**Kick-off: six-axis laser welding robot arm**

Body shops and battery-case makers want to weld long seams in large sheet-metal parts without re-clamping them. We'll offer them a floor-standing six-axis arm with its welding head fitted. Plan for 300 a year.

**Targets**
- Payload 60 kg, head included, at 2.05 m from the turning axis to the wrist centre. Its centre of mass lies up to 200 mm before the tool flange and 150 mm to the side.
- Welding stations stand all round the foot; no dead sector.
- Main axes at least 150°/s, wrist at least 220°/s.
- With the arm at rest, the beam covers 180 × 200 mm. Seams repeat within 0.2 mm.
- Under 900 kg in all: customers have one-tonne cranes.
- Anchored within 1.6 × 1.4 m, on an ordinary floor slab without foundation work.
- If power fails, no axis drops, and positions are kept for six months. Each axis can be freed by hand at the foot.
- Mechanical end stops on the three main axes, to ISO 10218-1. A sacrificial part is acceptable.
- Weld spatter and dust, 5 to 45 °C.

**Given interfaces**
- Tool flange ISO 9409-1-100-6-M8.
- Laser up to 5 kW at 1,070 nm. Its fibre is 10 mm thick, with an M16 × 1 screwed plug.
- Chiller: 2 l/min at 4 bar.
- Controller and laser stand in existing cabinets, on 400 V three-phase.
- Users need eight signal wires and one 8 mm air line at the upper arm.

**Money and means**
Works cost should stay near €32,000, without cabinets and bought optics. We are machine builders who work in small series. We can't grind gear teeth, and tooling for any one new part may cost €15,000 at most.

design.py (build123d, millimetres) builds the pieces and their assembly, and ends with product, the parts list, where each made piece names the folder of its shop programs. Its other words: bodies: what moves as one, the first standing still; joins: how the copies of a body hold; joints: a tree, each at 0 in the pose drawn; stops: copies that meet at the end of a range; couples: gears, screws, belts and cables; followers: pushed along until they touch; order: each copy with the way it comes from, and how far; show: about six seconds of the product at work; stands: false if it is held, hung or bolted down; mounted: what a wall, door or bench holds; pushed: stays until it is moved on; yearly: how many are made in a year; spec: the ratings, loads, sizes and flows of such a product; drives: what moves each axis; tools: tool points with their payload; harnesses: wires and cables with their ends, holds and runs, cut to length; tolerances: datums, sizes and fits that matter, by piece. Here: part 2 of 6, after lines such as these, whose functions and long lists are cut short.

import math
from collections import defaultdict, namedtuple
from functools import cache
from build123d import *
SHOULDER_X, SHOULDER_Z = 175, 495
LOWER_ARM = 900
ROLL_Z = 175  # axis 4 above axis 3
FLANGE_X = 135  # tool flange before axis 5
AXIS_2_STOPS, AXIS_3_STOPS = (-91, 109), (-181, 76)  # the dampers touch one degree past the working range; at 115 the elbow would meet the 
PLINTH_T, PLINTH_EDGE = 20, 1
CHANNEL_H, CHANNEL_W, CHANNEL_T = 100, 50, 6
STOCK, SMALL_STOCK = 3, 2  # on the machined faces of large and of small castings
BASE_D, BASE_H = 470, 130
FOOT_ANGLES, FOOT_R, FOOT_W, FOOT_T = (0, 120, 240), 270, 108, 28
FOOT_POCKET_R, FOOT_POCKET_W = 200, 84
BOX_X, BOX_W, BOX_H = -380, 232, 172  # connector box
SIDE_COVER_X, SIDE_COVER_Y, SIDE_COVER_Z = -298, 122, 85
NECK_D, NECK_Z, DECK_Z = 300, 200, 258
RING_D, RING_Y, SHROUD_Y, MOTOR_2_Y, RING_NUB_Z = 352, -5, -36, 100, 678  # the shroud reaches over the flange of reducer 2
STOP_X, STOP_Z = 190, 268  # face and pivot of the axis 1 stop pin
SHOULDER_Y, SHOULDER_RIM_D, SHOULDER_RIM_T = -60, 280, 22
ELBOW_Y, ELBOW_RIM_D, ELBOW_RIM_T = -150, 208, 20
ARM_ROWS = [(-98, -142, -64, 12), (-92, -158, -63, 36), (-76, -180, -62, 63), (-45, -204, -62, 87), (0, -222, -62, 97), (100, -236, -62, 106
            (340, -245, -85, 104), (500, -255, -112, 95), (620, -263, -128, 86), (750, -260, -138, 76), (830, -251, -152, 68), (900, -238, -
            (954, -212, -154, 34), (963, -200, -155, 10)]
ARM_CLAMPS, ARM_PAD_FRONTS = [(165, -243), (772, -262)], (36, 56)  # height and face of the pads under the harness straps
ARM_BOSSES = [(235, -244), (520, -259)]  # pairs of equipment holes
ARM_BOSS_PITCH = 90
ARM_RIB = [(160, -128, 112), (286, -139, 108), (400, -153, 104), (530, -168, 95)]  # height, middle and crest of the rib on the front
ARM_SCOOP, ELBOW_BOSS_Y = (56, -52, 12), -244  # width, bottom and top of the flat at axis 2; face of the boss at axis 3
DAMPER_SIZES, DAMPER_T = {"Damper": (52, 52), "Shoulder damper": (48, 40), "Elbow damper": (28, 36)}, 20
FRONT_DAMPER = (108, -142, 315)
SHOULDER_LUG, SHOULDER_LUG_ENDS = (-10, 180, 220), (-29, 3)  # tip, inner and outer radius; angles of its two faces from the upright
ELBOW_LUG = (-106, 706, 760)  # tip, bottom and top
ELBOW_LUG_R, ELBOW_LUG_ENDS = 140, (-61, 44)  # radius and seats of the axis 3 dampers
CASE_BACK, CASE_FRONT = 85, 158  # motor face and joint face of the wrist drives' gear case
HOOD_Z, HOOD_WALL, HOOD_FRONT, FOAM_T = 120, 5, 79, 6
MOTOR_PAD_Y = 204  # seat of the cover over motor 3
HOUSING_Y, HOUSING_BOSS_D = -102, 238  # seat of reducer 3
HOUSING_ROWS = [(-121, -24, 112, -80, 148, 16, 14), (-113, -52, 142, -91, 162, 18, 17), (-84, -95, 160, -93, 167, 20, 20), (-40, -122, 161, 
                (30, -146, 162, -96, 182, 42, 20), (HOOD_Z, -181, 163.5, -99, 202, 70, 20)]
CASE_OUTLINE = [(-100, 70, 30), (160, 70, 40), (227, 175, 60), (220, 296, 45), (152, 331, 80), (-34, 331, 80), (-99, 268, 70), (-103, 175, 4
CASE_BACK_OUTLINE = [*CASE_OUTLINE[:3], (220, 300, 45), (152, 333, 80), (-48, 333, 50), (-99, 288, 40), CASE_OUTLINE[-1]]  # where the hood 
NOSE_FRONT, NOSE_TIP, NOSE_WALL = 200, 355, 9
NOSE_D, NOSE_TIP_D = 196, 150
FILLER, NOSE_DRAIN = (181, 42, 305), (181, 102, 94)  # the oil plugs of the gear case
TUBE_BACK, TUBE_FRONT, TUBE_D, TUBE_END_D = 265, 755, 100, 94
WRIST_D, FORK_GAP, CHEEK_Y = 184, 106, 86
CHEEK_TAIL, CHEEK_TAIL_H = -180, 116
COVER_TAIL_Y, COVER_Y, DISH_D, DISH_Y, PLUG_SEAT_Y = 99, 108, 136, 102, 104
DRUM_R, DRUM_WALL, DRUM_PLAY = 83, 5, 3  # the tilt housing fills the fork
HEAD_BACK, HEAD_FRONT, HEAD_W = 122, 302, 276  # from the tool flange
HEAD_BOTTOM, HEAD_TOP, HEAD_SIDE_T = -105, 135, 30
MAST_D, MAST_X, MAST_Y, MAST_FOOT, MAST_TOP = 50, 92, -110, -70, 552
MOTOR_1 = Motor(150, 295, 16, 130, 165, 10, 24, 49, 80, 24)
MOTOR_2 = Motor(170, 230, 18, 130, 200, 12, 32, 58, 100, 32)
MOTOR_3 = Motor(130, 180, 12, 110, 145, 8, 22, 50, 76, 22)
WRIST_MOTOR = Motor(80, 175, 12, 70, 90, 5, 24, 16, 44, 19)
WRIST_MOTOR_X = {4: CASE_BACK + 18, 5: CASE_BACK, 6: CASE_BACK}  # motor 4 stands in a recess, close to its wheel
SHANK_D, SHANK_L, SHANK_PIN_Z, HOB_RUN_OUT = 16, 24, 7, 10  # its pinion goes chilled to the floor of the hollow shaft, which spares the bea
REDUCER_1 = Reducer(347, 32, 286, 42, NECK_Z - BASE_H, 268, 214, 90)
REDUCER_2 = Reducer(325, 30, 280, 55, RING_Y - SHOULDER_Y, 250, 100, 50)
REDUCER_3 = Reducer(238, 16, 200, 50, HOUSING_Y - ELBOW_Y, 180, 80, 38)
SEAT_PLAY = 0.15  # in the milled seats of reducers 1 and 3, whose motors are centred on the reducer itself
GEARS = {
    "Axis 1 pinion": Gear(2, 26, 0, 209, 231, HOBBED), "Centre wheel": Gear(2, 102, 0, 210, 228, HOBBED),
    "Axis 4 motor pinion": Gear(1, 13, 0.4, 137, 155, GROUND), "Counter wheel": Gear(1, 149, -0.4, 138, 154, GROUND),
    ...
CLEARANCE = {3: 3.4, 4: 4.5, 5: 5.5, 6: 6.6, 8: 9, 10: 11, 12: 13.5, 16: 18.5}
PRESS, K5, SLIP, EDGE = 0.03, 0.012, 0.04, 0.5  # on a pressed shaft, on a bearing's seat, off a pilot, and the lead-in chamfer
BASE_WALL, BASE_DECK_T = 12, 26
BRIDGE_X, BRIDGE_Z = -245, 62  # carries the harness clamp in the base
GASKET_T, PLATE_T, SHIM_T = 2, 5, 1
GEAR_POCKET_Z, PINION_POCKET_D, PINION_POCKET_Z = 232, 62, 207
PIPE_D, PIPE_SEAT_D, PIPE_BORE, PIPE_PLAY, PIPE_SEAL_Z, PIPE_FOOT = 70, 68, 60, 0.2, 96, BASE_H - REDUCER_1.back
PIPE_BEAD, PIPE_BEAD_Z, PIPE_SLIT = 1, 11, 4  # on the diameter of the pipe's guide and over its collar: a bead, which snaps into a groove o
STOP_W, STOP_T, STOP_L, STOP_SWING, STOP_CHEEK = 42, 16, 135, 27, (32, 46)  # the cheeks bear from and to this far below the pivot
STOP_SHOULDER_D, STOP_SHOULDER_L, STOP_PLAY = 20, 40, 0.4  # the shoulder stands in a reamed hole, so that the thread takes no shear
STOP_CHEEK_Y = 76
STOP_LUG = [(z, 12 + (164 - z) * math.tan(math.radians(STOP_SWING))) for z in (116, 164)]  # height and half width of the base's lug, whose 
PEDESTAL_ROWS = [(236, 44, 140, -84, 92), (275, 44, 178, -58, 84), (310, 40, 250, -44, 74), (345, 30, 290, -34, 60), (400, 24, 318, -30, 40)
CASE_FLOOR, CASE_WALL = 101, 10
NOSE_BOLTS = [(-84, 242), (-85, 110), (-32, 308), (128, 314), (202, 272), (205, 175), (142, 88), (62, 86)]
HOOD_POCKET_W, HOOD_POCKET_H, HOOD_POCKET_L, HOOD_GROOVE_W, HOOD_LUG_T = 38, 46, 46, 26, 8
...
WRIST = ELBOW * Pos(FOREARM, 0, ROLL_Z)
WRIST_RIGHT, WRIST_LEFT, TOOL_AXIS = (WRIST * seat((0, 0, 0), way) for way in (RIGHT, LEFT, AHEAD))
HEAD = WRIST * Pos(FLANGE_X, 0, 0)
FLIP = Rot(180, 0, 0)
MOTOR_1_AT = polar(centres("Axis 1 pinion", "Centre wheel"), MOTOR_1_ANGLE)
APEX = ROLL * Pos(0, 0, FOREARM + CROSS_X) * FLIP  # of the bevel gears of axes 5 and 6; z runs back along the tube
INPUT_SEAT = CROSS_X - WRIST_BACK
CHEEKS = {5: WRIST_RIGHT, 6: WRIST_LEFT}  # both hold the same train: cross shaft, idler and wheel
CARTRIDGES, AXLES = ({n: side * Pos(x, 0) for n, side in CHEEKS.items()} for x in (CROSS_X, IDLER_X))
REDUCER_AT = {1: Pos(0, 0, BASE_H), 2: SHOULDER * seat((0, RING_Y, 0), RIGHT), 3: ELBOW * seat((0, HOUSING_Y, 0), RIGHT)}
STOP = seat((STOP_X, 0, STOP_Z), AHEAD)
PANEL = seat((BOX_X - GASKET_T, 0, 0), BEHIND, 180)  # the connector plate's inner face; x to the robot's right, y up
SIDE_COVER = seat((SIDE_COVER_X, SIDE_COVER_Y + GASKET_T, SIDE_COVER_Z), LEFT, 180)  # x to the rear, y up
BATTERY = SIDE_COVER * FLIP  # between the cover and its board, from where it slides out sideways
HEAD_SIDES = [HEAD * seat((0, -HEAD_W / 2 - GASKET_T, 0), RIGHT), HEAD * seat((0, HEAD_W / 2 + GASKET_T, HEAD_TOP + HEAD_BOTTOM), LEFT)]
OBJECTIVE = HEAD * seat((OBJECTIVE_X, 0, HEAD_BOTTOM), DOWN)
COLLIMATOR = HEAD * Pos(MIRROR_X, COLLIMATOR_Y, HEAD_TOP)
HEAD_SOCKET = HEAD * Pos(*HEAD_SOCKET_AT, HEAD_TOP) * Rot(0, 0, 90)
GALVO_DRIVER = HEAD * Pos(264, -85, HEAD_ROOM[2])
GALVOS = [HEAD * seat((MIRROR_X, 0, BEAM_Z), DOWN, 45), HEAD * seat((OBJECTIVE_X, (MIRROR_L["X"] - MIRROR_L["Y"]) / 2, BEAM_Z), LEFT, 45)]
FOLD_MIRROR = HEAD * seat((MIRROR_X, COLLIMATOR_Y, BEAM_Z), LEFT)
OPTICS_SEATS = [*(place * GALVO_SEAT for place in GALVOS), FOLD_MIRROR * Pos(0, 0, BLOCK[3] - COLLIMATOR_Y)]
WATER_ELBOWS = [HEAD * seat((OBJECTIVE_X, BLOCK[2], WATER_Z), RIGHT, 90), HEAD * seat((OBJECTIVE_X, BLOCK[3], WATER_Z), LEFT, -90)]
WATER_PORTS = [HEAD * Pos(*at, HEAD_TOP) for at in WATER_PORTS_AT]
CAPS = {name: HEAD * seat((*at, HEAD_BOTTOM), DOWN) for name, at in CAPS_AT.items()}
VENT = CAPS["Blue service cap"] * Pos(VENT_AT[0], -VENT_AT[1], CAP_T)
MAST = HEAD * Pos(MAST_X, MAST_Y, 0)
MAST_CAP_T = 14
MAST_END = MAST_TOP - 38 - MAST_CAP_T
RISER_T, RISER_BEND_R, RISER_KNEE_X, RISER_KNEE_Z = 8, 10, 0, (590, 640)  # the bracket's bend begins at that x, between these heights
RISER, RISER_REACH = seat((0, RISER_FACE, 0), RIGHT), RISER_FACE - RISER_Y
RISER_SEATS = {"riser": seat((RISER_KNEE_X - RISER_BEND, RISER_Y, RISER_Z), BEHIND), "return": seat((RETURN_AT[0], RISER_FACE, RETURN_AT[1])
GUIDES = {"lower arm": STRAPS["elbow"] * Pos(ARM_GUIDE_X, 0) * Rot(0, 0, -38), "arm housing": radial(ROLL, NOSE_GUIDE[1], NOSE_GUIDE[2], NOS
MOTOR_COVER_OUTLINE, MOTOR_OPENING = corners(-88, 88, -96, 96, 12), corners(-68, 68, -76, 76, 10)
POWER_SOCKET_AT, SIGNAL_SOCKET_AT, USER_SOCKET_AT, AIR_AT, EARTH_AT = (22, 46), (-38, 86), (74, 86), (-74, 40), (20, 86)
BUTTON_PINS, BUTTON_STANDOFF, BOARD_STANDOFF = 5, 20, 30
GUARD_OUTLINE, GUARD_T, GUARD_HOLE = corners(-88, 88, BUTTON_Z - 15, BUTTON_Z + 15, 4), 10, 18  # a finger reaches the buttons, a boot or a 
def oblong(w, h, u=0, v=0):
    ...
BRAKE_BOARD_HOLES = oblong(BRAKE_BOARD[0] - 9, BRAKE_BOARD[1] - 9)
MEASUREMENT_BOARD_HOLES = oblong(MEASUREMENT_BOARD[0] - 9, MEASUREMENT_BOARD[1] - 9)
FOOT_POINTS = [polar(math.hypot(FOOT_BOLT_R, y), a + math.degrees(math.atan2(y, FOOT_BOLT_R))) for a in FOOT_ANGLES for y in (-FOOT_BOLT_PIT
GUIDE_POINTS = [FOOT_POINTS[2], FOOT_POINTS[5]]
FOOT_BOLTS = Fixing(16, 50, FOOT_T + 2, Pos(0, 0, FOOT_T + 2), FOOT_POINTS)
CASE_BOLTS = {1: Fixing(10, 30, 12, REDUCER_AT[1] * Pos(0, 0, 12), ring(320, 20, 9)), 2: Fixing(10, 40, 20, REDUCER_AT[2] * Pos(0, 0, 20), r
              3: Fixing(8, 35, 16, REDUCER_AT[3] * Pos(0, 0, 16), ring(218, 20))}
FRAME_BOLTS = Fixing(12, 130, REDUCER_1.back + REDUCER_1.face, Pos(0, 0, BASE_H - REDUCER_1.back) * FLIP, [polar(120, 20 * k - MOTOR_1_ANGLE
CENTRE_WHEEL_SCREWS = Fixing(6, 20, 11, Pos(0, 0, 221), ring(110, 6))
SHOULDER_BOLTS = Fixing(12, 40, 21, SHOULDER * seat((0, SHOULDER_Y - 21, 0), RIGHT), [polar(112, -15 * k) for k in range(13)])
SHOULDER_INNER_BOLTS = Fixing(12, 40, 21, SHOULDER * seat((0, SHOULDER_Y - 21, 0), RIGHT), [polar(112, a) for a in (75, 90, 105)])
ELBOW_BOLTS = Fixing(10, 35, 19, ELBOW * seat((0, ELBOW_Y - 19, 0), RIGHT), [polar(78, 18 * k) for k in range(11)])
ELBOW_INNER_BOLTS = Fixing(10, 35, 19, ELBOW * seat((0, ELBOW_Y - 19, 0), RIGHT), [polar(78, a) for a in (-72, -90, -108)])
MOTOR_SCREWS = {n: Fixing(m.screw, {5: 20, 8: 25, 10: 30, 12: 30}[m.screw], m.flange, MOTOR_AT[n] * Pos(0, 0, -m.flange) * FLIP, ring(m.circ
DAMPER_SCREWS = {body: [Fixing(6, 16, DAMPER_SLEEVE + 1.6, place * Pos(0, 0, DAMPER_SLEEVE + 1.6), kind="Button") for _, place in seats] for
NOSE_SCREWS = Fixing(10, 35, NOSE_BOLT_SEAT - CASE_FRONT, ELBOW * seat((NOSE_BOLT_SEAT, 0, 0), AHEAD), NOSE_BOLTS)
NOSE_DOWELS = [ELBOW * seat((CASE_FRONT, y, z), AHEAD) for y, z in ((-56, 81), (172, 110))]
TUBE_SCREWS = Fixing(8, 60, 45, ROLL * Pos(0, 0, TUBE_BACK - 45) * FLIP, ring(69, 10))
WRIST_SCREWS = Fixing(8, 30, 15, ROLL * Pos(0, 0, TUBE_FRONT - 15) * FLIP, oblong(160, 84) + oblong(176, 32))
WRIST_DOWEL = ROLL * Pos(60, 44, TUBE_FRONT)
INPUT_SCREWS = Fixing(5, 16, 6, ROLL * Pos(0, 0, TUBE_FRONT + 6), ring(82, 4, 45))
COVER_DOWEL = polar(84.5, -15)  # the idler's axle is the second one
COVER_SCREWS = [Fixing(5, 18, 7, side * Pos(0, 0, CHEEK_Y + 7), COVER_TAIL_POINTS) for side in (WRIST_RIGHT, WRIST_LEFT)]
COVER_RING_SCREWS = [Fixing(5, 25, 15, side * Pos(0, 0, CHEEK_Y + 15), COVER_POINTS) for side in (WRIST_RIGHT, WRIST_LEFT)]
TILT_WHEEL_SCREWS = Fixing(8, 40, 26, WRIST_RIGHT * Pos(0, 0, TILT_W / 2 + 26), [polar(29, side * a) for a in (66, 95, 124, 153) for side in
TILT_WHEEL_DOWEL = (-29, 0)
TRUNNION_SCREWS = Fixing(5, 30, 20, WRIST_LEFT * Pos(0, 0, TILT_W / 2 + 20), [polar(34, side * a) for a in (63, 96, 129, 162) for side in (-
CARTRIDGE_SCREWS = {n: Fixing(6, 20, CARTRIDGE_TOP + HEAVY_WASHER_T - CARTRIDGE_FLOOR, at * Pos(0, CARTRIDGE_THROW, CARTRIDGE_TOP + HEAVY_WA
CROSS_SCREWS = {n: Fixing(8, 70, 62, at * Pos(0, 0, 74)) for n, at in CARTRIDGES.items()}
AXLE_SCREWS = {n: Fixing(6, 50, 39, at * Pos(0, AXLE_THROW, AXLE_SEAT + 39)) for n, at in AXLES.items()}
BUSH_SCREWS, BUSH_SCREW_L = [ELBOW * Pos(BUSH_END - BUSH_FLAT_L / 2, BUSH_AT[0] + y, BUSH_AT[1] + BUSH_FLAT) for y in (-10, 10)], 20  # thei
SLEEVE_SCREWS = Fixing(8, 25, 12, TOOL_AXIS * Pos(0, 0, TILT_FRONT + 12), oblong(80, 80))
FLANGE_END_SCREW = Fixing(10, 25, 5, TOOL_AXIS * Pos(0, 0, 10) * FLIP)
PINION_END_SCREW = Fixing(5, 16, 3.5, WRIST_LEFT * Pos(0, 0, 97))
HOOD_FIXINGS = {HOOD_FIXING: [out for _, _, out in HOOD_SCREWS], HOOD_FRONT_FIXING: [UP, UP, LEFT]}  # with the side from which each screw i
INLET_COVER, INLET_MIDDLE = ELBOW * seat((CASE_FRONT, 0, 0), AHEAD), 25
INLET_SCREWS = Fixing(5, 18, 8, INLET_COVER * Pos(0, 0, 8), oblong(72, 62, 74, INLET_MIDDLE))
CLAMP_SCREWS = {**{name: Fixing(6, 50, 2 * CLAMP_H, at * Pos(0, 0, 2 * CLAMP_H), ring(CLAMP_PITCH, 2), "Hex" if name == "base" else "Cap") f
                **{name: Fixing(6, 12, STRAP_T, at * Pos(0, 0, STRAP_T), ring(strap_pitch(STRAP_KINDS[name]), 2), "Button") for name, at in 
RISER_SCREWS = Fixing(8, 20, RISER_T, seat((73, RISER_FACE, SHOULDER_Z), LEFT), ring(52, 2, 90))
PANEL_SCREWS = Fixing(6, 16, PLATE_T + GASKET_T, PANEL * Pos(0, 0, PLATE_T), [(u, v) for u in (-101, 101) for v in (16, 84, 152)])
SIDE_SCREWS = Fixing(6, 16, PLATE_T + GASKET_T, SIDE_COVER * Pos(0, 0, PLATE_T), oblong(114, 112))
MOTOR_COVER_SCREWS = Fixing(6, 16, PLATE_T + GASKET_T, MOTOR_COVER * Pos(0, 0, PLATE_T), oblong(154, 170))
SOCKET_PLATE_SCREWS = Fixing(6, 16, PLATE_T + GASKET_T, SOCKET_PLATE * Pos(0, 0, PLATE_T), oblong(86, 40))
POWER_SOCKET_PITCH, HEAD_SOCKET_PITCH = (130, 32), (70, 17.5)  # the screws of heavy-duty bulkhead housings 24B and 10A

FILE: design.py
POWER_SOCKET = PANEL * Pos(*POWER_SOCKET_AT, PLATE_T)
POWER_SOCKET_SCREWS = Fixing(4, 8, 4, POWER_SOCKET * Pos(0, 0, 4), oblong(*POWER_SOCKET_PITCH))
EARTH_SCREW = Fixing(5, 8, 3, PANEL * Pos(*EARTH_AT, -3) * FLIP)
ARM_BOND = SHOULDER * seat((0, -244, 275), RIGHT)  # under the harness
BOND_SCREWS = {"base": Fixing(5, 12, 3, seat((BRIDGE_X, -75, BRIDGE_Z - 3), DOWN), kind="Hex"), "lower arm": Fixing(5, 12, 3, ARM_BOND * Pos(0, 0, 3), kind="Hex")}
GUARD_SCREWS = Fixing(4, 16, GUARD_T, PANEL * Pos(0, BUTTON_Z, PLATE_T + GUARD_T), ring(160, 2))
DRAIN_Z, DRAIN_L = PIPE_SEAL_Z, 81  # a pipe leads the oil of axis 1 from the foot of its reducer to the plug in the front pocket
DRAIN, DRAIN_GLAND = (seat((x, 0, DRAIN_Z), AHEAD) for x in (REDUCER_1.body / 2 - 5 - EDGE, FOOT_POCKET_R - 1.9))
BRAKE_BOARD_AT = PANEL * Pos(0, BUTTON_Z, -BUTTON_STANDOFF) * FLIP
MEASUREMENT_BOARD_AT = SIDE_COVER * Pos(0, 0, -BOARD_STANDOFF) * FLIP
BOARD_SCREWS = [Fixing(3, 6, BOARD_T, at * Pos(0, 0, BOARD_T), points) for at, points in ((BRAKE_BOARD_AT, BRAKE_BOARD_HOLES), (MEASUREMENT_BOARD_AT, MEASUREMENT_BOARD_HOLES))]
BATTERY_SCREWS = Fixing(4, 12, PLATE_T, SIDE_COVER * Pos(0, 0, PLATE_T), ring(BATTERY_L - 9, 2, 90))
ADAPTER = HEAD * seat((0, 0, 0), AHEAD)
ADAPTER_SCREWS = Fixing(8, 25, 14, ADAPTER * Pos(0, 0, 14), ring(FLANGE_CIRCLE, 6))
ADAPTER_DOWEL = ADAPTER * Pos(0, FLANGE_CIRCLE / 2, 0)
HEAD_SCREWS = Fixing(8, 25, 13, ADAPTER * Pos(0, 0, HEAD_BACK - 13) * FLIP, [polar(72, a) for a in (30, 65, 115, 150, 210, 245, 295, 330)])
HEAD_RIBS = [(x, z) for x in (HEAD_ROOM[0] + 2, HEAD_ROOM[1] - 5) for z in (-55, 85)]
HEAD_SIDE_SCREWS = [Fixing(5, 20, 9, side * Pos(0, 0, 9), HEAD_RIBS) for side in HEAD_SIDES]
OBJECTIVE_SCREWS = Fixing(5, 40, 31, OBJECTIVE * Pos(0, 0, 31), ring(120, 4, 45))
WINDOW_SCREWS = Fixing(4, 12, 6, OBJECTIVE * Pos(0, 0, OBJECTIVE_L + 6), ring(120, 4))
BLOCK_SCREWS = Fixing(5, 16, 4, HEAD * Pos(0, 0, HEAD_ROOM[2] - 4) * FLIP, [(155, 50), (230, -52), (204, -100)])
COLLIMATOR_SCREWS = Fixing(5, 16, 7, COLLIMATOR * Pos(0, 0, 7), ring(64, 4, 45))
HEAD_SOCKET_SCREWS = Fixing(3, 12, 4, HEAD_SOCKET * Pos(0, 0, 4), oblong(*HEAD_SOCKET_PITCH))
DRIVER_SCREWS = Fixing(5, 12, 4, GALVO_DRIVER * Pos(0, 0, -4) * FLIP, [(0, -22), (0, 30)])
CAP_SCREWS = {name: Fixing(6, 30, 21, cap * Pos(0, 0, 21), ring(66, 2, first)) for (name, cap), first in zip(CAPS.items(), (0, 45))}
MAST_SEAT = MAST_D / 2 - MAST_WALL + EDGE  # the heads bear inside the tube, on the wall that lies in the saddles
MAST_SCREWS = Fixing(8, 20, HEAD_BACK - MAST_X - MAST_SEAT, MAST * seat((MAST_SEAT, 0, 0), BEHIND, 180), [(0, z) for z in SADDLES_Z])
# a flange sets the depth of each mirror and a dowel its angle; the scanner's correction table takes out the rest
OPTICS_SCREWS = [Fixing(4, 12, OPTICS_FLANGE_T, at * Pos(0, 0, OPTICS_FLANGE_T), ring(46, 2, 90)) for at in OPTICS_SEATS]
OPTICS_DOWELS = [at * Pos(0, 30) for at in OPTICS_SEATS]
BLOCK_DOWELS = [HEAD * Pos(*at, HEAD_ROOM[2]) for at in ((155, 100), (200, -48))]
HEAD_DOWEL = ADAPTER * Pos(0, 72, HEAD_BACK)
STOP_SUNK = STOP_SHOULDER_L - STOP_T - STOP_PLAY
STOP_SCREW = STOP * Pos(0, 0, -STOP_SUNK)
OIL_PLUGS = {"axis 1": seat((*polar(80, -112), DECK_Z)), "axis 2": SHOULDER * seat((0, MOTOR_2_Y, 102), LEFT), "axis 2 drain": SHOULDER * seat((0, MOTOR_2_Y, -102), LEFT),
             "axis 4": ELBOW * seat(FILLER, AHEAD), "axis 4 drain": ELBOW * seat(NOSE_DRAIN, AHEAD),
             "axis 1 level": seat((-59, -131, 218), RIGHT), "axis 1 drain": DRAIN * Pos(0, 0, DRAIN_L),
             # axis 3 is filled up to its filler with the upper arm level, and drained with axis 2 at 45 degrees
             **{name: radial(REDUCER_AT[3], REDUCER_3.body / 2 - EDGE, angle, 33) for name, angle in (("axis 3", 135), ("axis 3 drain", -45))},
             "right": WRIST_RIGHT * Pos(0, 0, PLUG_SEAT_Y), "left": WRIST_LEFT * Pos(42, 0, DISH_Y - 1)}

KEYED = {"motor 1": Key(8, 20, MOTOR_1.shaft, 37.5), "motor 2": Key(10, 32, MOTOR_2.shaft, 36), "motor 3": Key(6, 28, MOTOR_3.shaft, 32),
         "counter": Key(6, 28, COUNTER_D, 135), "outer": Key(5, 25, OUTER_SHAFT[0], 148), "inner": Key(4, 25, INNER_SHAFT[0], 116)}
POLYGONS = {"Cross shaft": (22, 13, 29.5), "Tool flange": (36, 15, 40.5), "Flange bevel pinion": (22, 78.5, 93.5)}  # size, from, to; each is pressed into its wheel


def shank_pinion(n):
    """The profile of a wrist motor's pinion; where its roots lie under the shank, a cone leads down to the hob's run-out."""
    name, mouth = f"Axis {n} motor pinion", WRIST_MOTOR_X[n] + WRIST_MOTOR.shaft_l
    g, shank, tip = GEARS[name], SHANK_D + PRESS / 2, tip_d(name)
    neck = round(tip - 4.6 * g.module, 1)
    waist = [(shank, mouth), (neck, g.start - HOB_RUN_OUT), (neck, g.start)] if neck < shank else [(shank, g.start)]
    return solid((shank - 2 * EDGE, mouth - SHANK_L), (shank, mouth - SHANK_L + EDGE), *waist, (tip - 2 * EDGE, g.start), (tip, g.start + EDGE), (tip, g.end - EDGE), (tip - 2 * EDGE, g.end))


# ---------------------------------------------------------------- turned pieces: start, then (diameter, up to) outside and inside
CAP_SPIGOT = [(CAP_PORT_D - 0.2 - 2 * EDGE, -7), (CAP_PORT_D - 3.2, -4), (CAP_PORT_D - 0.2, 0)]
PROFILES = {
    "Guide sleeve": stepped(-5.5, [(25 - SLIP, 8)], [(18, 8)]),
    "Centre pipe": stepped(PIPE_FOOT, [(PIPE_D - 2 * EDGE, PIPE_SEAL_Z - 2), (PIPE_D + PIPE_PLAY - 4.8, PIPE_SEAL_Z + 2), (PIPE_D, GEAR_POCKET_Z), (PIPE_SEAT_D + 3 * PRESS, DECK_Z - 8)], [(PIPE_BORE, DECK_Z - 8)]),
    "Pipe guide": [(PIPE_BORE + more, PIPE_FOOT + z) for more, z in ((7, -9), (8, -8.5), (8, -0.5), (7, 0), (-0.1, 0), (-0.1, PIPE_BEAD_Z), (PIPE_BEAD - 0.2, PIPE_BEAD_Z),
                                                                     (PIPE_BEAD, PIPE_BEAD_Z + 0.1), (PIPE_BEAD, PIPE_BEAD_Z + 1), (-0.6, 14.5), (-1.6, 15), (-6, 15), (-8, 14), (-8, -1), (-6, -5), (2, -9))],
    "Pipe bush": [(PIPE_BORE + more, DECK_Z - 8 + z) for more, z in ((-1.9, -17), (0.1, -16), (0.1, 0), (6, 0), (7, 0.5), (7, 2.5), (6, 3), (-12, 3), (-20, -1), (-24, -5), (-24, -9), (-20, -13), (-12, -17))],
    "Axis 1 pinion": stepped(209, [(tip_d("Axis 1 pinion"), 231)], [(MOTOR_1.shaft - PRESS, 231)]),
    "Centre wheel": stepped(210, [(tip_d("Centre wheel"), 228)], [(REDUCER_1.sleeve, 228)]),
    **{f"Axis {n} motor pinion": shank_pinion(n) for n in WRIST_MOTOR_X},
    "Countershaft": stepped(91, [(15 + K5, 116.5), (COUNTER_D + PRESS / 2, 161), (tip_d("Countershaft"), 198), (15 - K5, 209)]),
    "Counter wheel": stepped(116, [(35, 138), (tip_d("Counter wheel"), 154), (35, 161)], [(COUNTER_D, 161)]),
    "Eccentric bush": stepped(GEARS["Countershaft"].end, [(BUSH_D - SLIP / 4, BUSH_END)]),
    "Axis 4 wheel": stepped(163, [(tip_d("Axis 4 wheel"), 196), (102, 200 - SHIM_T), (90 + K5, TUBE_BACK), (48 - SLIP, TUBE_BACK + 4)], [(47, 176.5), (40, CASE_SEAL_X), (36, TUBE_BACK + 4)]),
    "Outer shaft wheel": stepped(121, [(tip_d("Outer shaft wheel"), 135), (38, 161), (32, 163)], [(31, OUTER_SHAFT[2]), (25 - PRESS, 163)]),
    "Inner shaft wheel": stepped(101, [(18, 104), (tip_d("Inner shaft wheel"), 118), (24, OUTER_SHAFT[2] - THRUST_T)], [(12 - PRESS / 2, OUTER_SHAFT[2] - THRUST_T)]),
    "Input cartridge": stepped(INPUT_SEAT - INPUT_FLANGE_T, [(INPUT_FLANGE_D - SLIP / 2, INPUT_SEAT), (INPUT_D - SLIP / 2, INPUT_RING_Z - 1), (INPUT_D - 2.4, INPUT_RING_Z + 1), (INPUT_D - 2 * EDGE - SLIP / 2, INPUT_END)],
                               [(62 - K5, INPUT_BEARINGS[0]), (56, INPUT_BEARINGS[1]), (62 - K5, INPUT_END)]),
    "Cross cartridge": stepped(31, [(CARTRIDGE_D + 2 * CARTRIDGE_THROW + 2, CARTRIDGE_SEAT), (94, CARTRIDGE_TOP)], [(47 - K5, CROSS_BEARINGS[0]), (42, CROSS_BEARINGS[1]), (47 - K5, CARTRIDGE_TOP)]),
    "Cross shaft": stepped(13, [(25 + K5, 61), (tip_d("Cross shaft"), 85)]),
    "Idler": stepped(GEARS["Idler"].start, [(tip_d("Idler"), GEARS["Idler"].end)], [(33, GEARS["Idler"].end)]),
    "Idler axle": stepped(AXLE_SEAT + EDGE, [(AXLE_END_D - SLIP / 4, GEAR_FLOOR), (AXLE_D + 0.5, CHEEK_Y - 0.1), (AXLE_END_D - SLIP / 4, AXLE_TOP - EDGE)]),
    "Tilt hub": stepped(47, [(TILT_WHEEL_PILOT - SLIP / 4, TILT_W / 2), (TRUNNION_D + K5, PIVOT_TOP), (COLLAR_D, TILT_WHEEL_SEAT), (TILT_WHEEL_PILOT - SLIP / 4, 77)], [(25, 77)]),
    "Tilt wheel": stepped(61, [(tip_d("Tilt wheel"), 85)], [(PIVOT_BOSS_D + 4, TILT_WHEEL_SEAT), (TILT_WHEEL_PILOT, 85)]),
    "Axis 6 wheel": stepped(74, [(tip_d("Axis 6 wheel"), 85), (36, 94)], [(100, 79), (20, 94)]),
    "Trunnion": stepped(47, [(TRUNNION_PILOT - SLIP / 4, TILT_W / 2), (TRUNNION_D + K5, PIVOT_TOP + SHIM_T), (COLLAR_D, 76)], [(47 - K5, TRUNNION_BEARINGS[0]), (42, TRUNNION_BEARINGS[1]), (47 - K5, 76)]),
    "Bearing sleeve": stepped(36, [(TILT_BORE - SLIP, TILT_FRONT + SLEEVE_SHIM_T), (136, TILT_FRONT + 12), (SLEEVE_D, SLEEVE_FRONT)], [(68 - K5, AXIS_6_BEARINGS[0]), (60, AXIS_6_BEARINGS[1]), (68 - K5, SLEEVE_FRONT)]),
    "Tool flange": stepped(15, [(40 + K5, 111), (50, FLANGE_X - FLANGE_T), (FLANGE_D, FLANGE_X)], [(0, FLANGE_X - 6), (FLANGE_RECESS, FLANGE_X)]),
    "Clamp disc": stepped(10, [(42, 14)], [(11, 14)]),
    "Head adapter": stepped(-5, [(FLANGE_RECESS - SLIP, 0), (FLANGE_D, HEAD_BACK - 13), (162, HEAD_BACK), (HEAD_PILOT_D - SEAT_PLAY, HEAD_BACK + HEAD_PILOT_L)], [(50, ADAPTER_SCREWS.grip), (115, HEAD_BACK + HEAD_PILOT_L)]),
    "Window ring": stepped(0, [(OBJECTIVE_D + 2, WINDOW_RING_T)], [(WINDOW_D + 0.4, WINDOW_T + 1.6), (WINDOW_D - 8, WINDOW_RING_T)]),
    "Service cap": stepped(-9, [*CAP_SPIGOT, (108, 12), (114, CAP_T), (36, CAP_T + 9)], [(CAP_PORT_D - 8, CAP_T - 5), (0, CAP_T + 9)]),
    "Blue service cap": stepped(-9, [*CAP_SPIGOT, (90, 17), (108, 23), (90, CAP_T)], [(CAP_PORT_D - 8, CAP_T - 8), (0, CAP_T)]),
    "Mast cap": stepped(-25, [(MAST_D - 2 * MAST_WALL - 0.3, 0), (66, MAST_CAP_T)]),
}


def plug_hole(piece, name, wall, spot=0):
    place = piece.inverse() * OIL_PLUGS[name]
    return [Drilling(place * Pos(0, 0, spot), 19, spot, end="flat")] * bool(spot) + [tapped(place, 12, wall, True, 1.5)]


def guide_hole(piece, body):
    return tapped(piece.inverse() * GUIDES[body], 8, 2 - GUIDE_STUD[0])


def cross_hole(z, across, d=4):
    return [reamed(seat((across / 2, 0, z), AHEAD), d, across, "open")]


def cover_holes(k, side, plug):
    return (COVER_SCREWS[k].sunk(side, COVER_TAIL_Y - CHEEK_Y - COVER_SCREWS[k].grip) + COVER_RING_SCREWS[k].sunk(side, COVER_Y - CHEEK_Y - COVER_RING_SCREWS[k].grip)
            + plug_hole(side, plug, 8, 2) + [reamed(Pos(*COVER_DOWEL, CHEEK_Y) * FLIP, 5, 7)])


HOOD_HOLES = [seat(at, RIGHT) for at in ((-58, -96, 274), (-58, -97.5, 200), (56, -96, 274))]  # M8, blanked
ARM_HOLES = [seat((x, y - 1, z), RIGHT) for z, y in ARM_BOSSES for x in (-ARM_BOSS_PITCH / 2, ARM_BOSS_PITCH / 2)] + [seat((0, ELBOW_BOSS_Y, LOWER_ARM), RIGHT)]  # M8, for the user's equipment
# the large castings are screwed to the machine's table through these
TOOLING = {"Base": [Drilling(Pos(*at, BASE_H), 6, 36) for at in (polar(196, side * a) for a in (35, 85, 150) for side in (-1, 1))],
           "Frame": [Drilling(Pos(*polar(143, a), DECK_Z + 3), 6, 65) for a in (100, 60, -50)],
           "Lower arm": [Drilling(at, 6, 24) for at in ARM_HOLES] + [Drilling(at * Pos(0, 0, -190) * FLIP, 6, 66) for at in ARM_HOLES[:4]],
           "Arm housing": [Drilling(seat((x, MOTOR_PAD_Y, z), LEFT), 6, 50) for x, z in oblong(156, 70)]  # under the gasket
           + [Drilling(seat((CASE_BACK - 2, *NOSE_BOLTS[k]), BEHIND), CLEARANCE[6], CASE_FRONT - CASE_BACK + 2) for k in (0, 2, 3)],  # under the hood
           "Nose": [Drilling(seat((CASE_FRONT - STOCK, *at), BEHIND), 6, 24) for at in NOSE_BOLTS], "Plinth plate": [Drilling(Pos(*at), 6, PLINTH_T) for at in FOOT_POINTS]}  # opened up for the screws later

HOLES = {
    "Plinth plate": [reamed(Pos(*at, 0), 25, 6) for at in GUIDE_POINTS] + FOOT_BOLTS.threads(FOOT, PLINTH_T),
    "Side channel": [Drilling(Pos(x, 30, CHANNEL_T), 18, CHANNEL_T) for x in (-560, 0, 560)],  # floor anchors
    "Base": TOOLING["Base"] + [Drilling(Pos(*at, FOOT_T), 33, 1, end="flat") for at in FOOT_POINTS] + FOOT_BOLTS.clear(FOOT, 3) + [reamed(Pos(*at, 0) * FLIP, 25, 8.5, "flat") for at in GUIDE_POINTS]
    + CASE_BOLTS[1].threads(FOOT, BASE_DECK_T) + PANEL_SCREWS.threads(FOOT) + SIDE_SCREWS.threads(FOOT) + CLAMP_SCREWS["base"].threads(FOOT, 14) + BOND_SCREWS["base"].threads(FOOT, 14)
    + [tapped(hole.place, 8, 14) for hole in TOOLING["Base"]] + [tapped(DRAIN_GLAND, 20, 12, pitch=1.5)],
    "Frame": TOOLING["Frame"] + FRAME_BOLTS.threads(FOOT) + CASE_BOLTS[2].threads(FOOT) + MOTOR_SCREWS[1].threads(FOOT) + MOTOR_SCREWS[2].threads(FOOT) + CLAMP_SCREWS["frame"].threads(FOOT)
    + [reamed(STOP, STOP_SHOULDER_D, STOP_SUNK), tapped(STOP_SCREW, 16, 25)] + [hole for screws in DAMPER_SCREWS["frame"] for hole in screws.threads(FOOT)]
    + plug_hole(FOOT, "axis 1", DECK_Z - GEAR_POCKET_Z) + plug_hole(FOOT, "axis 2", 34) + plug_hole(FOOT, "axis 2 drain", 34)
    + [Drilling(OIL_PLUGS["axis 1 level"] * Pos(0, 0, 13), 24, 13, end="flat"), tapped(OIL_PLUGS["axis 1 level"], 12, 12, pitch=1.5)._replace(depth=48)] + RISER_SCREWS.threads(FOOT),
    "Lower arm": TOOLING["Lower arm"] + SHOULDER_BOLTS.sunk(SHOULDER, 6) + SHOULDER_INNER_BOLTS.sunk(SHOULDER, 3) + ELBOW_BOLTS.sunk(SHOULDER, 6) + ELBOW_INNER_BOLTS.sunk(SHOULDER, 3)
    + DAMPER_SCREWS["lower arm"][0].threads(SHOULDER, 18) + [hole for screws in DAMPER_SCREWS["lower arm"][1:] for hole in screws.threads(SHOULDER)]
    + CLAMP_SCREWS["shoulder"].threads(SHOULDER, 17) + CLAMP_SCREWS["elbow"].threads(SHOULDER, 17) + [guide_hole(SHOULDER, "lower arm")]
    + [tapped(at, 8, 24, True) for at in ARM_HOLES] + BOND_SCREWS["lower arm"].threads(SHOULDER, 16),
    "Arm housing": TOOLING["Arm housing"] + MOTOR_COVER_SCREWS.threads(ELBOW) + CASE_BOLTS[3].threads(ELBOW)
    + NOSE_SCREWS.threads(ELBOW) + [reamed(ELBOW.inverse() * at, 8, 13) for at in NOSE_DOWELS] + [hole for screws in HOOD_FIXINGS for hole in screws.threads(ELBOW)]
    + [Drilling(at, HOOD_SLEEVE_D + 0.4, HOOD_SLEEVE_L - HOOD_GAP, end="flat") for screws in HOOD_FIXINGS for at in screws.on(ELBOW, -HOOD_LUG_T - HOOD_GAP)]
    + [hole for n in (4, 5, 6) for hole in MOTOR_SCREWS[n].threads(ELBOW)] + INLET_SCREWS.threads(ELBOW, CASE_WALL) + CLAMP_SCREWS["housing"].threads(ELBOW, CASE_WALL)
    + SOCKET_PLATE_SCREWS.threads(ELBOW, CASE_WALL),
    "Hood": [Drilling(at * FLIP, CLEARANCE[6], HOOD_LUG_T) for screws in HOOD_FIXINGS for at in screws.on(ELBOW, -HOOD_LUG_T)]
    + [tapped(at * Pos(0, 0, 2), 8, 12, True) for at in HOOD_HOLES],
    "Nose": NOSE_SCREWS.sunk(ELBOW, 3) + [reamed(ELBOW.inverse() * at * FLIP, 8, 13) for at in NOSE_DOWELS]
    + [Drilling(ELBOW.inverse() * GUIDES["arm housing"] * Pos(0, 0, 3), 18, 3, end="flat"), guide_hole(ELBOW, "arm housing")]
    + plug_hole(ELBOW, "axis 4", 10, 3) + plug_hole(ELBOW, "axis 4 drain", 10, 3) + [tapped(ELBOW.inverse() * at * Pos(0, 0, BUSH_SCREW_L + 2), 6, 15, True) for at in BUSH_SCREWS],
    "Tubular shaft": TUBE_SCREWS.threads(ROLL) + WRIST_SCREWS.sunk(ROLL, 6) + INPUT_SCREWS.threads(ROLL) + [reamed(ROLL.inverse() * WRIST_DOWEL, 8, 13)],
    "Input cartridge": INPUT_SCREWS.sunk(APEX, INPUT_FLANGE_T - INPUT_SCREWS.grip),
    "Wrist housing": WRIST_SCREWS.threads(WRIST) + [reamed(WRIST.inverse() * WRIST_DOWEL * FLIP, 8, 13)]
    + [hole for screws in (*COVER_SCREWS, *COVER_RING_SCREWS, *CARTRIDGE_SCREWS.values()) for hole in screws.threads(WRIST)]
    + [hole for screws in AXLE_SCREWS.values() for hole in screws.threads(WRIST, AXLE_SEAT - ROOM_Y)] + [reamed(WRIST.inverse() * side * Pos(*COVER_DOWEL, CHEEK_Y), 5, 10) for side in CHEEKS.values()],
    "Cross cartridge": [Drilling(at, 10, CARTRIDGE_TOP - CARTRIDGE_SEAT) for at in CARTRIDGE_SCREWS[5].on(CARTRIDGES[5], -HEAVY_WASHER_T)],
    "Cross shaft": CROSS_SCREWS[5].sunk(CARTRIDGES[5], 11, 61), "Idler axle": AXLE_SCREWS[5].sunk(AXLES[5] * Pos(0, AXLE_THROW), AXLE_TOP - EDGE - AXLE_SEAT - AXLE_SCREWS[5].grip),
    "Right wrist cover": cover_holes(0, WRIST_RIGHT, "right"), "Left wrist cover": cover_holes(1, WRIST_LEFT, "left"),
    "Tilt housing": TILT_WHEEL_SCREWS.threads(WRIST) + TRUNNION_SCREWS.threads(WRIST) + SLEEVE_SCREWS.threads(WRIST) + [reamed(seat((0, -TILT_W / 2, 0), RIGHT) * Pos(*TILT_WHEEL_DOWEL), 10, 16)],
    "Centre wheel": CENTRE_WHEEL_SCREWS.sunk(FOOT, 7), "Axis 4 wheel": TUBE_SCREWS.sunk(ROLL, 57),
    "Tilt wheel": TILT_WHEEL_SCREWS.sunk(WRIST_RIGHT, 8) + [reamed(Pos(*TILT_WHEEL_DOWEL, 85), 10, 85 - TILT_WHEEL_SEAT, "open")],
    "Tilt hub": TILT_WHEEL_SCREWS.clear(WRIST_RIGHT, 5) + [reamed(Pos(*TILT_WHEEL_DOWEL, TILT_WHEEL_SEAT), 10, TILT_WHEEL_SEAT - TILT_W / 2, "open")],
    "Trunnion": TRUNNION_SCREWS.sunk(WRIST_LEFT, 5), "Bearing sleeve": SLEEVE_SCREWS.clear(TOOL_AXIS),
    "Tool flange": ADAPTER_SCREWS.threads(TOOL_AXIS, FLANGE_T) + [reamed(TOOL_AXIS.inverse() * ADAPTER_DOWEL, 8, 8.5)] + FLANGE_END_SCREW.threads(TOOL_AXIS),
    **{f"Axis {n} motor pinion": cross_hole(x + SHANK_PIN_Z, SHANK_D + 1) for n, x in WRIST_MOTOR_X.items()},
    "Inlet cover": INLET_SCREWS.sunk(INLET_COVER, 20),
    "Base clamp": [Drilling(Pos(*at, CLAMP_H), CLEARANCE[6], CLAMP_H) for at in ring(CLAMP_PITCH, 2)],
    "Guide ring": [tapped(seat((0, GUIDE_FOOT - GUIDE_H, 0), RIGHT), 8, GUIDE_STUD[1] - GUIDE_FOOT + 2)],
    "Riser bracket": RISER_SCREWS.clear(RISER) + [hole for name in RISER_SEATS for hole in CLAMP_SCREWS[name].threads(RISER, RISER_T)],
    "Connector plate": POWER_SOCKET_SCREWS.threads(PANEL, PLATE_T) + EARTH_SCREW.threads(PANEL, PLATE_T) + GUARD_SCREWS.threads(PANEL, PLATE_T)
    + [tapped(Pos(u, v + BUTTON_Z, PLATE_T), 3, PLATE_T, True) for u, v in BRAKE_BOARD_HOLES],
    "Button guard": GUARD_SCREWS.clear(PANEL * Pos(0, 0, PLATE_T)),
    "Board cover": [tapped(Pos(*at, PLATE_T), 3, PLATE_T, True) for at in MEASUREMENT_BOARD_HOLES] + BATTERY_SCREWS.clear(SIDE_COVER),
    "Head adapter": [Drilling(at * FLIP, CLEARANCE[8], ADAPTER_SCREWS.grip) for at in ADAPTER_SCREWS.on(ADAPTER, -ADAPTER_SCREWS.grip)] + HEAD_SCREWS.clear(ADAPTER) + [reamed(ADAPTER.inverse() * ADAPTER_DOWEL * FLIP, 8, 13), reamed(ADAPTER.inverse() * HEAD_DOWEL, 8, 13, "open")],
    "Head case": HEAD_SCREWS.threads(HEAD, 12) + MAST_SCREWS.threads(HEAD, 12) + [hole for screws in HEAD_SIDE_SCREWS for hole in screws.threads(HEAD)]
    + [hole for screws in (OBJECTIVE_SCREWS, COLLIMATOR_SCREWS, HEAD_SOCKET_SCREWS, *CAP_SCREWS.values()) for hole in screws.threads(HEAD, 10)] + BLOCK_SCREWS.sunk(HEAD, 6) + DRIVER_SCREWS.sunk(HEAD, 6)
    + [reamed(HEAD.inverse() * HEAD_DOWEL * FLIP, 8, 8.5)] + [reamed(HEAD.inverse() * at * Pos(0, 0, -10) * FLIP, 5, 10, "open") for at in BLOCK_DOWELS]
    + [tapped(HEAD.inverse() * at, 16, 10, True, 1.5) for at in WATER_PORTS],
    "Head side cover": HEAD_SIDE_SCREWS[0].sunk(HEAD_SIDES[0], HEAD_SIDE_T - 9),
    "Mirror block": [hole for screws in (BLOCK_SCREWS, *OPTICS_SCREWS) for hole in screws.threads(HEAD)] + [reamed(HEAD.inverse() * at, 3, 6) for at in OPTICS_DOWELS]
    + [reamed(HEAD.inverse() * at * FLIP, 5, 7) for at in BLOCK_DOWELS] + [tapped(HEAD.inverse() * at, 10, 9, pitch=1)._replace(depth=(BLOCK[3] - BLOCK[2]) / 2 + 1) for at in WATER_ELBOWS],
    "Window ring": WINDOW_SCREWS.sunk(OBJECTIVE * Pos(0, 0, OBJECTIVE_L), WINDOW_RING_T - 6),
    **{name: screws.sunk(CAPS[name], CAP_T - screws.grip) + [tapped(CAPS[name].inverse() * VENT, 12, 8, True, 1.5)] * ("Blue" in name) for name, screws in CAP_SCREWS.items()},
    "Mast": MAST_SCREWS.sunk(MAST, MAST_D / 2 + MAST_SEAT, MAST_D / 2 - MAST_SEAT) + cross_hole(MAST_END - 14, MAST_D, 6), "Mast saddle": [Drilling(seat((HEAD_BACK - MAST_X, 0, 0), AHEAD), 9, 7)],
    "Mast cap": CLAMP_SCREWS["mast"].threads(MAST * Pos(0, 0, MAST_END), MAST_CAP_T) + cross_hole(-14, MAST_D - 2 * MAST_WALL, 6),
    "Reducer 1 case": CASE_BOLTS[1].sunk(REDUCER_AT[1], REDUCER_1.flange_t - CASE_BOLTS[1].grip)
    + [Drilling(REDUCER_AT[1].inverse() * DRAIN * Pos(0, 0, 1), 14, 1, end="flat"), tapped(REDUCER_AT[1].inverse() * DRAIN, 10, 8, True, 1)],
    "Reducer 2 case": CASE_BOLTS[2].sunk(REDUCER_AT[2], REDUCER_2.flange_t - CASE_BOLTS[2].grip),
    "Reducer 3 case": CASE_BOLTS[3].clear(REDUCER_AT[3]) + MOTOR_SCREWS[3].threads(REDUCER_AT[3]) + plug_hole(REDUCER_AT[3], "axis 3", 10, 1) + plug_hole(REDUCER_AT[3], "axis 3 drain", 10, 1),
    "Reducer 1 output": FRAME_BOLTS.clear(REDUCER_AT[1]), "Reducer 1 input": CENTRE_WHEEL_SCREWS.threads(REDUCER_AT[1]),
    "Reducer 2 output": SHOULDER_BOLTS.threads(REDUCER_AT[2]) + SHOULDER_INNER_BOLTS.threads(REDUCER_AT[2]),
    "Reducer 3 output": ELBOW_BOLTS.threads(REDUCER_AT[3]) + ELBOW_INNER_BOLTS.threads(REDUCER_AT[3]),
    **{f"Axis {n} bevel wheel": CROSS_SCREWS[n].threads(CARTRIDGES[n], 11) for n in CHEEKS},
    "Flange bevel pinion": PINION_END_SCREW.threads(WRIST_LEFT), "Battery": BATTERY_SCREWS.threads(BATTERY),
    "Objective": OBJECTIVE_SCREWS.sunk(OBJECTIVE, OBJECTIVE_L - 31) + WINDOW_SCREWS.threads(OBJECTIVE), "Collimator": COLLIMATOR_SCREWS.clear(COLLIMATOR),
    "Galvanometer driver": DRIVER_SCREWS.threads(GALVO_DRIVER), "Power socket": POWER_SOCKET_SCREWS.clear(POWER_SOCKET), "Head socket": HEAD_SOCKET_SCREWS.clear(HEAD_SOCKET),
    **{name: OPTICS_SCREWS[k].clear(place) + [reamed(place.inverse() * OPTICS_DOWELS[k] * FLIP, 3, OPTICS_FLANGE_T, "open")] for name, k, place in (("Galvanometer", 0, GALVOS[0]), ("Fold mirror", 2, FOLD_MIRROR))},
}


# Each axis is at zero when a gauge's two pins enter a pair of these holes, one on each side of the joint
GAUGE_HOLES = {
    "Base": [radial(FOOT, FOOT_POCKET_R - 2.9, FOOT_ANGLES[1], 112)], "Frame": [radial(FOOT, NECK_D / 2, FOOT_ANGLES[1], 212), Pos(SHOULDER_X, 10, RING_NUB_Z)],
    "Lower arm": [Pos(0, SHOULDER_LUG[0] - 12, SHOULDER_LUG[2]), radial(seat((0, ELBOW_Y, LOWER_ARM), RIGHT), ELBOW_RIM_D / 2, 207, 8)],
    "Arm housing": [radial(seat((0, HOUSING_Y, 0), RIGHT), HOUSING_BOSS_D / 2, 207, -7)], "Nose": [Pos(NOSE_TIP - 15, 0, ROLL_Z + NOSE_TIP_D / 2 + 1.5)],
    "Tubular shaft": [radial(FOOT, 66, 90, NOSE_TIP + 5.5)], "Wrist housing": [Pos(0, -GEAR_FLOOR, WRIST_D / 2)], "Tilt housing": [Pos(0, 0, DRUM_R)],
    "Bearing sleeve": [radial(FOOT, SLEEVE_D / 2, 90, 105)], "Tool flange": [radial(FOOT, FLANGE_D / 2, 90, FLANGE_X - FLANGE_T / 2)],
}
for name, places in GAUGE_HOLES.items():
    HOLES[name] += [reamed(place, 4, 6) for place in places]


# ================================================================ the castings' outsides, with their machining stock
def arm_section(outer, inner, half):
    """The lower arm: a box with a crowned outer side and broad bevels."""
    middle, deep = (outer + inner) / 2, inner - outer
    return [(-half, middle - 0.2 * deep, 0.5 * half), (-0.7 * half, outer + 0.03 * half, 0.42 * half), (0, outer, 2 * half), (0.7 * half, outer + 0.03 * half, 0.42 * half),
            (half, middle - 0.2 * deep, 0.5 * half), (0.98 * half, inner - 0.04 * half, 0.3 * half), (0, inner, 2 * half), (-0.98 * half, inner - 0.04 * half, 0.3 * half)]


def housing_section(back, front, right, left, cut, r):
    return [(back + cut, right, 1.2 * r), (front, right, 0.8 * r), (front, left, 0.8 * r), (back, left, 1.8 * r), (back, right + cut, 1.2 * r)]


def barrel_outline(w, h):
    """The flange between tube and wrist."""
    return [(-w / 2 + 4, -h / 2, 24), (w / 2 - 4, -h / 2, 24), (w / 2, 0, 200), (w / 2 - 4, h / 2, 24), (-w / 2 + 4, h / 2, 24), (-w / 2, 0, 200)]


def cheek_outline(less=0):
    with BuildSketch() as cheek:
        Circle(WRIST_D / 2 - less)
        tail, half = CHEEK_TAIL + less, CHEEK_TAIL_H / 2 - less
        add(Face(outline([(tail + 3, -half + 3, 22), (0, -half - 12, 0), (0, half + 12, 0), (tail + 3, half - 3, 22), (tail, 0, 200)])))
        fillet([v for v in cheek.vertices() if abs(Vector(v).length - WRIST_D / 2 + less) < 0.01 and v.X < 0], 40 + less)
    return cheek.face()

@cache
def base_skin():
    half, foot = BOX_W / 2, FOOT_W / 2
    with BuildPart() as skin:
        add(turned(solid((BASE_D, -STOCK), (BASE_D - 6, 92), (BASE_D - 14, 104), (BASE_D - 60, 124), (BASE_D - 80, 127), (356, 127), (346, BASE_H + STOCK)), Rot(0, 0, 180)))
        add(tapered((-STOCK, corners(BOX_X, -170, -half, half, 6)), (110, corners(BOX_X, -205, 2 - half, half - 2, 6)), (BOX_H - 8, corners(BOX_X, -232, 3 - half, half - 3, 6)),
                    (BOX_H, corners(BOX_X, -242, 11 - half, half - 11, 6))))
        add(prism([(BOX_X + 7, -STOCK, 0), (-217, -STOCK, 0), (-234, 150, 6), (BOX_X + 10, 150, 6)], -SIDE_COVER_Y, -100, Plane.XZ))  # pad of the side cover
        add(tapered(*((z, corners(-240, -178 - z / 40, -half, half, 4)) for z, half in STOP_LUG)))  # lug for the stop pin
        with PolarLocations(0, len(FOOT_ANGLES)):
            add(tapered((-STOCK, corners(180, FOOT_R, -foot, foot, 8)), (FOOT_T + 4, corners(180, FOOT_R - 1, 1 - foot, foot - 1, 8)), (125, corners(180, 218, 3 - foot, foot - 3, 8))))
            half = FOOT_POCKET_W / 2
            add(tapered((FOOT_T, corners(FOOT_POCKET_R, 300, -half, half, 12)), (140, corners(FOOT_POCKET_R - 4, 300, -half - 3, half + 3, 12))), mode=Mode.SUBTRACT)
    return skin.part


def pedestal_section(back, front, right, left):
    return [(back + 3, right, 22), (front - 8, right, 22), (front, 0, 30), (front - 14, left, 30), (back + 4, left, 24), (back, 0, 30)]


def stop_edge(below):
    """How far the stop pin's edge swings out, that far below its pivot."""
    swing = math.radians(STOP_SWING)
    return STOP_W / 2 / math.cos(swing) + below * math.tan(swing)


def stop_faces(outer):
    """The inner and outer end (x, z) of the two faces on which the axis 2 dampers sit."""
    places = [[SHOULDER * Rot(0, stop + end, 0) * Pos(math.copysign(DAMPER_T, stop), 0, r) for r in (SHOULDER_LUG[1] - 8, outer)] for stop, end in zip(AXIS_2_STOPS, SHOULDER_LUG_ENDS)]
    return [[(at.position.X, at.position.Z) for at in face] for face in places]


def stop_sector():
    """The room that the lower arm's lug sweeps."""
    (rear_in, rear_out), (front_in, front_out) = stop_faces(SHOULDER_LUG[2] + 10)
    rim = [rear_out, rear_in, (SHOULDER_X, SHOULDER_Z - 20), front_in, front_out, (400, 330), (400, SHOULDER_Z), (-60, SHOULDER_Z)]
    return prism([(*at, 0) for at in rim], -RING_Y + STOCK, 100, Plane.XZ)


@cache
def frame_skin():
    x, y = MOTOR_1_AT
    with BuildPart() as skin:
        add(rounded([(NECK_D, NECK_Z - STOCK, 0), (NECK_D, 226, 60), (NECK_D + 16, DECK_Z + 2, 7)], Rot(0, 0, 170)))
        add(prism(corners(x - 82, -30, y - 84, y + 84, 16), NECK_Z - STOCK, DECK_Z + 2))  # pad of motor 1
        add(flowing(pedestal_section, PEDESTAL_ROWS, count=12))
        add(stop_sector(), mode=Mode.SUBTRACT)
        add(rounded([(RING_D - 2, SHROUD_Y, 3), (RING_D, 0, 0), (RING_D - 2, 44, 60), (240, MOTOR_2_Y - 2, 0), (236, MOTOR_2_Y + STOCK, 0)], seat((SHOULDER_X, 0, SHOULDER_Z), LEFT, 90)))
        add(prism(corners(120, STOP_X - 1, 212, 298, 6), -26, 26, Plane.XZ))  # boss of the stop pin
        add(rod(STOP_W - 6, -2, STOCK, STOP))
        for side in (-1, 1):  # its cheeks
            edge = [(side * stop_edge(below), -below, 0) for below in STOP_CHEEK]
            back = [(side * STOP_CHEEK_Y, -STOP_CHEEK[1] - 12, 4), (side * STOP_CHEEK_Y, -18, 5)]
            add(STOP * prism([*edge, *back, (edge[0][0], -18, 4)], -1, STOP_T + 1))
            add(STOP * prism([(side * 20, -STOP_CHEEK[1], 0), edge[1], *back, (side * 20, -18, 0)], -66, -1))
        add(tapered((0, corners(SHOULDER_X - 12, SHOULDER_X + 12, RING_NUB_Z - 16, RING_NUB_Z, 3)), (-32, corners(SHOULDER_X - 11, SHOULDER_X + 11, RING_NUB_Z - 16, RING_NUB_Z - 0.5, 3)), plane=Plane.XZ))
        (rear_in, rear_out), (front_in, front_out) = stop_faces(SHOULDER_LUG[2] + 3)  # blocks for the axis 2 dampers
        rear, front = [(*rear_in, 0), (*rear_out, 3), (24, 326, 40), (50, 326, 0), (76, 345, 0)], [(*front_out, 2), (*front_in, 0), (215, 330, 0), (205, 308, 5), (345, 345, 12)]
        add([prism(block, start, -SHOULDER_Y - 2, Plane.XZ) for block, start in ((rear, -SHOULDER_LUG[0]), (front, -16))])  # the rear one leaves room for the harness; the front one reaches into the ring's thick wall
    return skin.part


def arm_scoop(wall=0):
    w, low, high = ARM_SCOOP
    return prism([(-196 + wall, low - wall, 0), (-208 + wall, high + wall, 4 + wall), (-240, high + wall + 4, 0), (-240, low - wall, 0)], -w / 2 - wall, w / 2 + wall, Plane.YZ)


@cache
def lower_arm_skin():
    with BuildPart() as skin:
        add(flowing(arm_section, ARM_ROWS, count=44))
        for z, y, d, t in ((0, SHOULDER_Y, SHOULDER_RIM_D, SHOULDER_RIM_T), (LOWER_ARM, ELBOW_Y, ELBOW_RIM_D, ELBOW_RIM_T)):  # bolting rims
            add(turned([(0, -STOCK), (d, -STOCK), (d, t - 4), (d - 10, t + 1), (0, t + 9)], seat((0, y, z), RIGHT, 90 if z == 0 else -90)))
        for (z, y), front in zip(ARM_CLAMPS, ARM_PAD_FRONTS):
            add(tapered(*((x, corners(y - 2 - more, y + 40 + more, z - 13 - more, z + 13 + more, 4)) for x, more in ((-36, 0), (0, 1.2), (front, 0))), plane=Plane.YZ))
        for z, y in ARM_BOSSES:
            for x in (-ARM_BOSS_PITCH / 2, ARM_BOSS_PITCH / 2):
                add(turned(solid((36, -12), (18, 1)), seat((x, y, z), RIGHT)))
        tip, low, high = ELBOW_LUG
        add(tapered((0, corners(-160, tip + 2, low, high, 8)), (44, corners(-160, tip, low + 2, high - 2, 8)), plane=Plane.YZ))
        add(prism(corners(-160, tip, LOWER_ARM - ELBOW_LUG_R - 18, LOWER_ARM - ELBOW_LUG_R + 18, 4), *ELBOW_LUG_ENDS, Plane.YZ))
        (tip, inner, outer), (rear, front) = SHOULDER_LUG, SHOULDER_LUG_ENDS
        lug = [(outer, front, 2), (outer, -front, 6), (outer - 16, -9, 6), (outer - 16, rear + 9, 6), (outer, rear + 5, 6), (outer, rear, 2), (inner, rear, 2), (inner + 5, (rear + front) / 2, 20), (inner, front, 2)]
        add(prism([(*polar(r, 90 - angle), corner) for r, angle, corner in lug], -tip, 104, Plane.XZ))
        x, y, z = FRONT_DAMPER
        half = DAMPER_SIZES["Damper"][0] / 2 + 1
        for side in (1, -1):  # the damper's pad, and one for the vise behind it
            add(tapered((side * (x - 30), corners(y - half - 2, y + half + 2, z - half - 2, z + half + 2, 8)), (side * x, corners(y - half, y + half, z - half, z + half, 6)), plane=Plane.YZ))
        add(tapered(*((z, [(x - 12, y - 10, 0), (x, y - 4, 2), (x, y + 4, 2), (x - 12, y + 10, 0)]) for z, y, x in ARM_RIB)))
        z, y, x = ARM_RIB[0]
        add(tapered((x - 40, corners(y - 8, -76, z - 14, z + 8, 5)), (x, corners(y - 6, -84, z - 10, z + 4, 4)), plane=Plane.YZ))  # its foot
        add(turned(solid((44, -20), (24, 0)), seat((0, ELBOW_BOSS_Y, LOWER_ARM), RIGHT)))
        add(turned(solid((28, -9), (18, 0)), SHOULDER.inverse() * ARM_BOND))
        add(arm_scoop(), mode=Mode.SUBTRACT)
    return skin.part


def gear_case():
    return tapered((CASE_BACK - 2, CASE_BACK_OUTLINE), (CASE_FRONT + STOCK, CASE_OUTLINE), plane=Plane.YZ)


@cache
def housing_skin():
    with BuildPart() as skin:
        add(flowing(housing_section, HOUSING_ROWS))
        add(gear_case())
        add(prism(MOTOR_COVER_OUTLINE, -MOTOR_PAD_Y, -130, Plane.XZ))
        add(prism(corners(180, 201, HOOD_Z - 1, HOOD_Z + 24, 0), CASE_BACK - 2, CASE_FLOOR, Plane.YZ))  # backs the foot of the hood's seal
        add(turned(solid((HOUSING_BOSS_D, -32), (HOUSING_BOSS_D, STOCK)), seat((0, HOUSING_Y, 0), RIGHT)))
        for stop, x, reach in zip(AXIS_3_STOPS, ELBOW_LUG_ENDS, (20, 9)):  # blocks for the axis 3 dampers
            face, back = (x + math.copysign(t, x) for t in (DAMPER_T, DAMPER_T + 40))
            block = [(face, 20 - ELBOW_LUG_R, 3), (face, -ELBOW_LUG_R - reach, 3), (back, 10 - ELBOW_LUG_R - reach, 8), (back, 28 - ELBOW_LUG_R, 8)]
            add(Rot(0, -stop, 0) * prism(block, 80, 26 - ELBOW_LUG[0], Plane.XZ))
    return skin.part
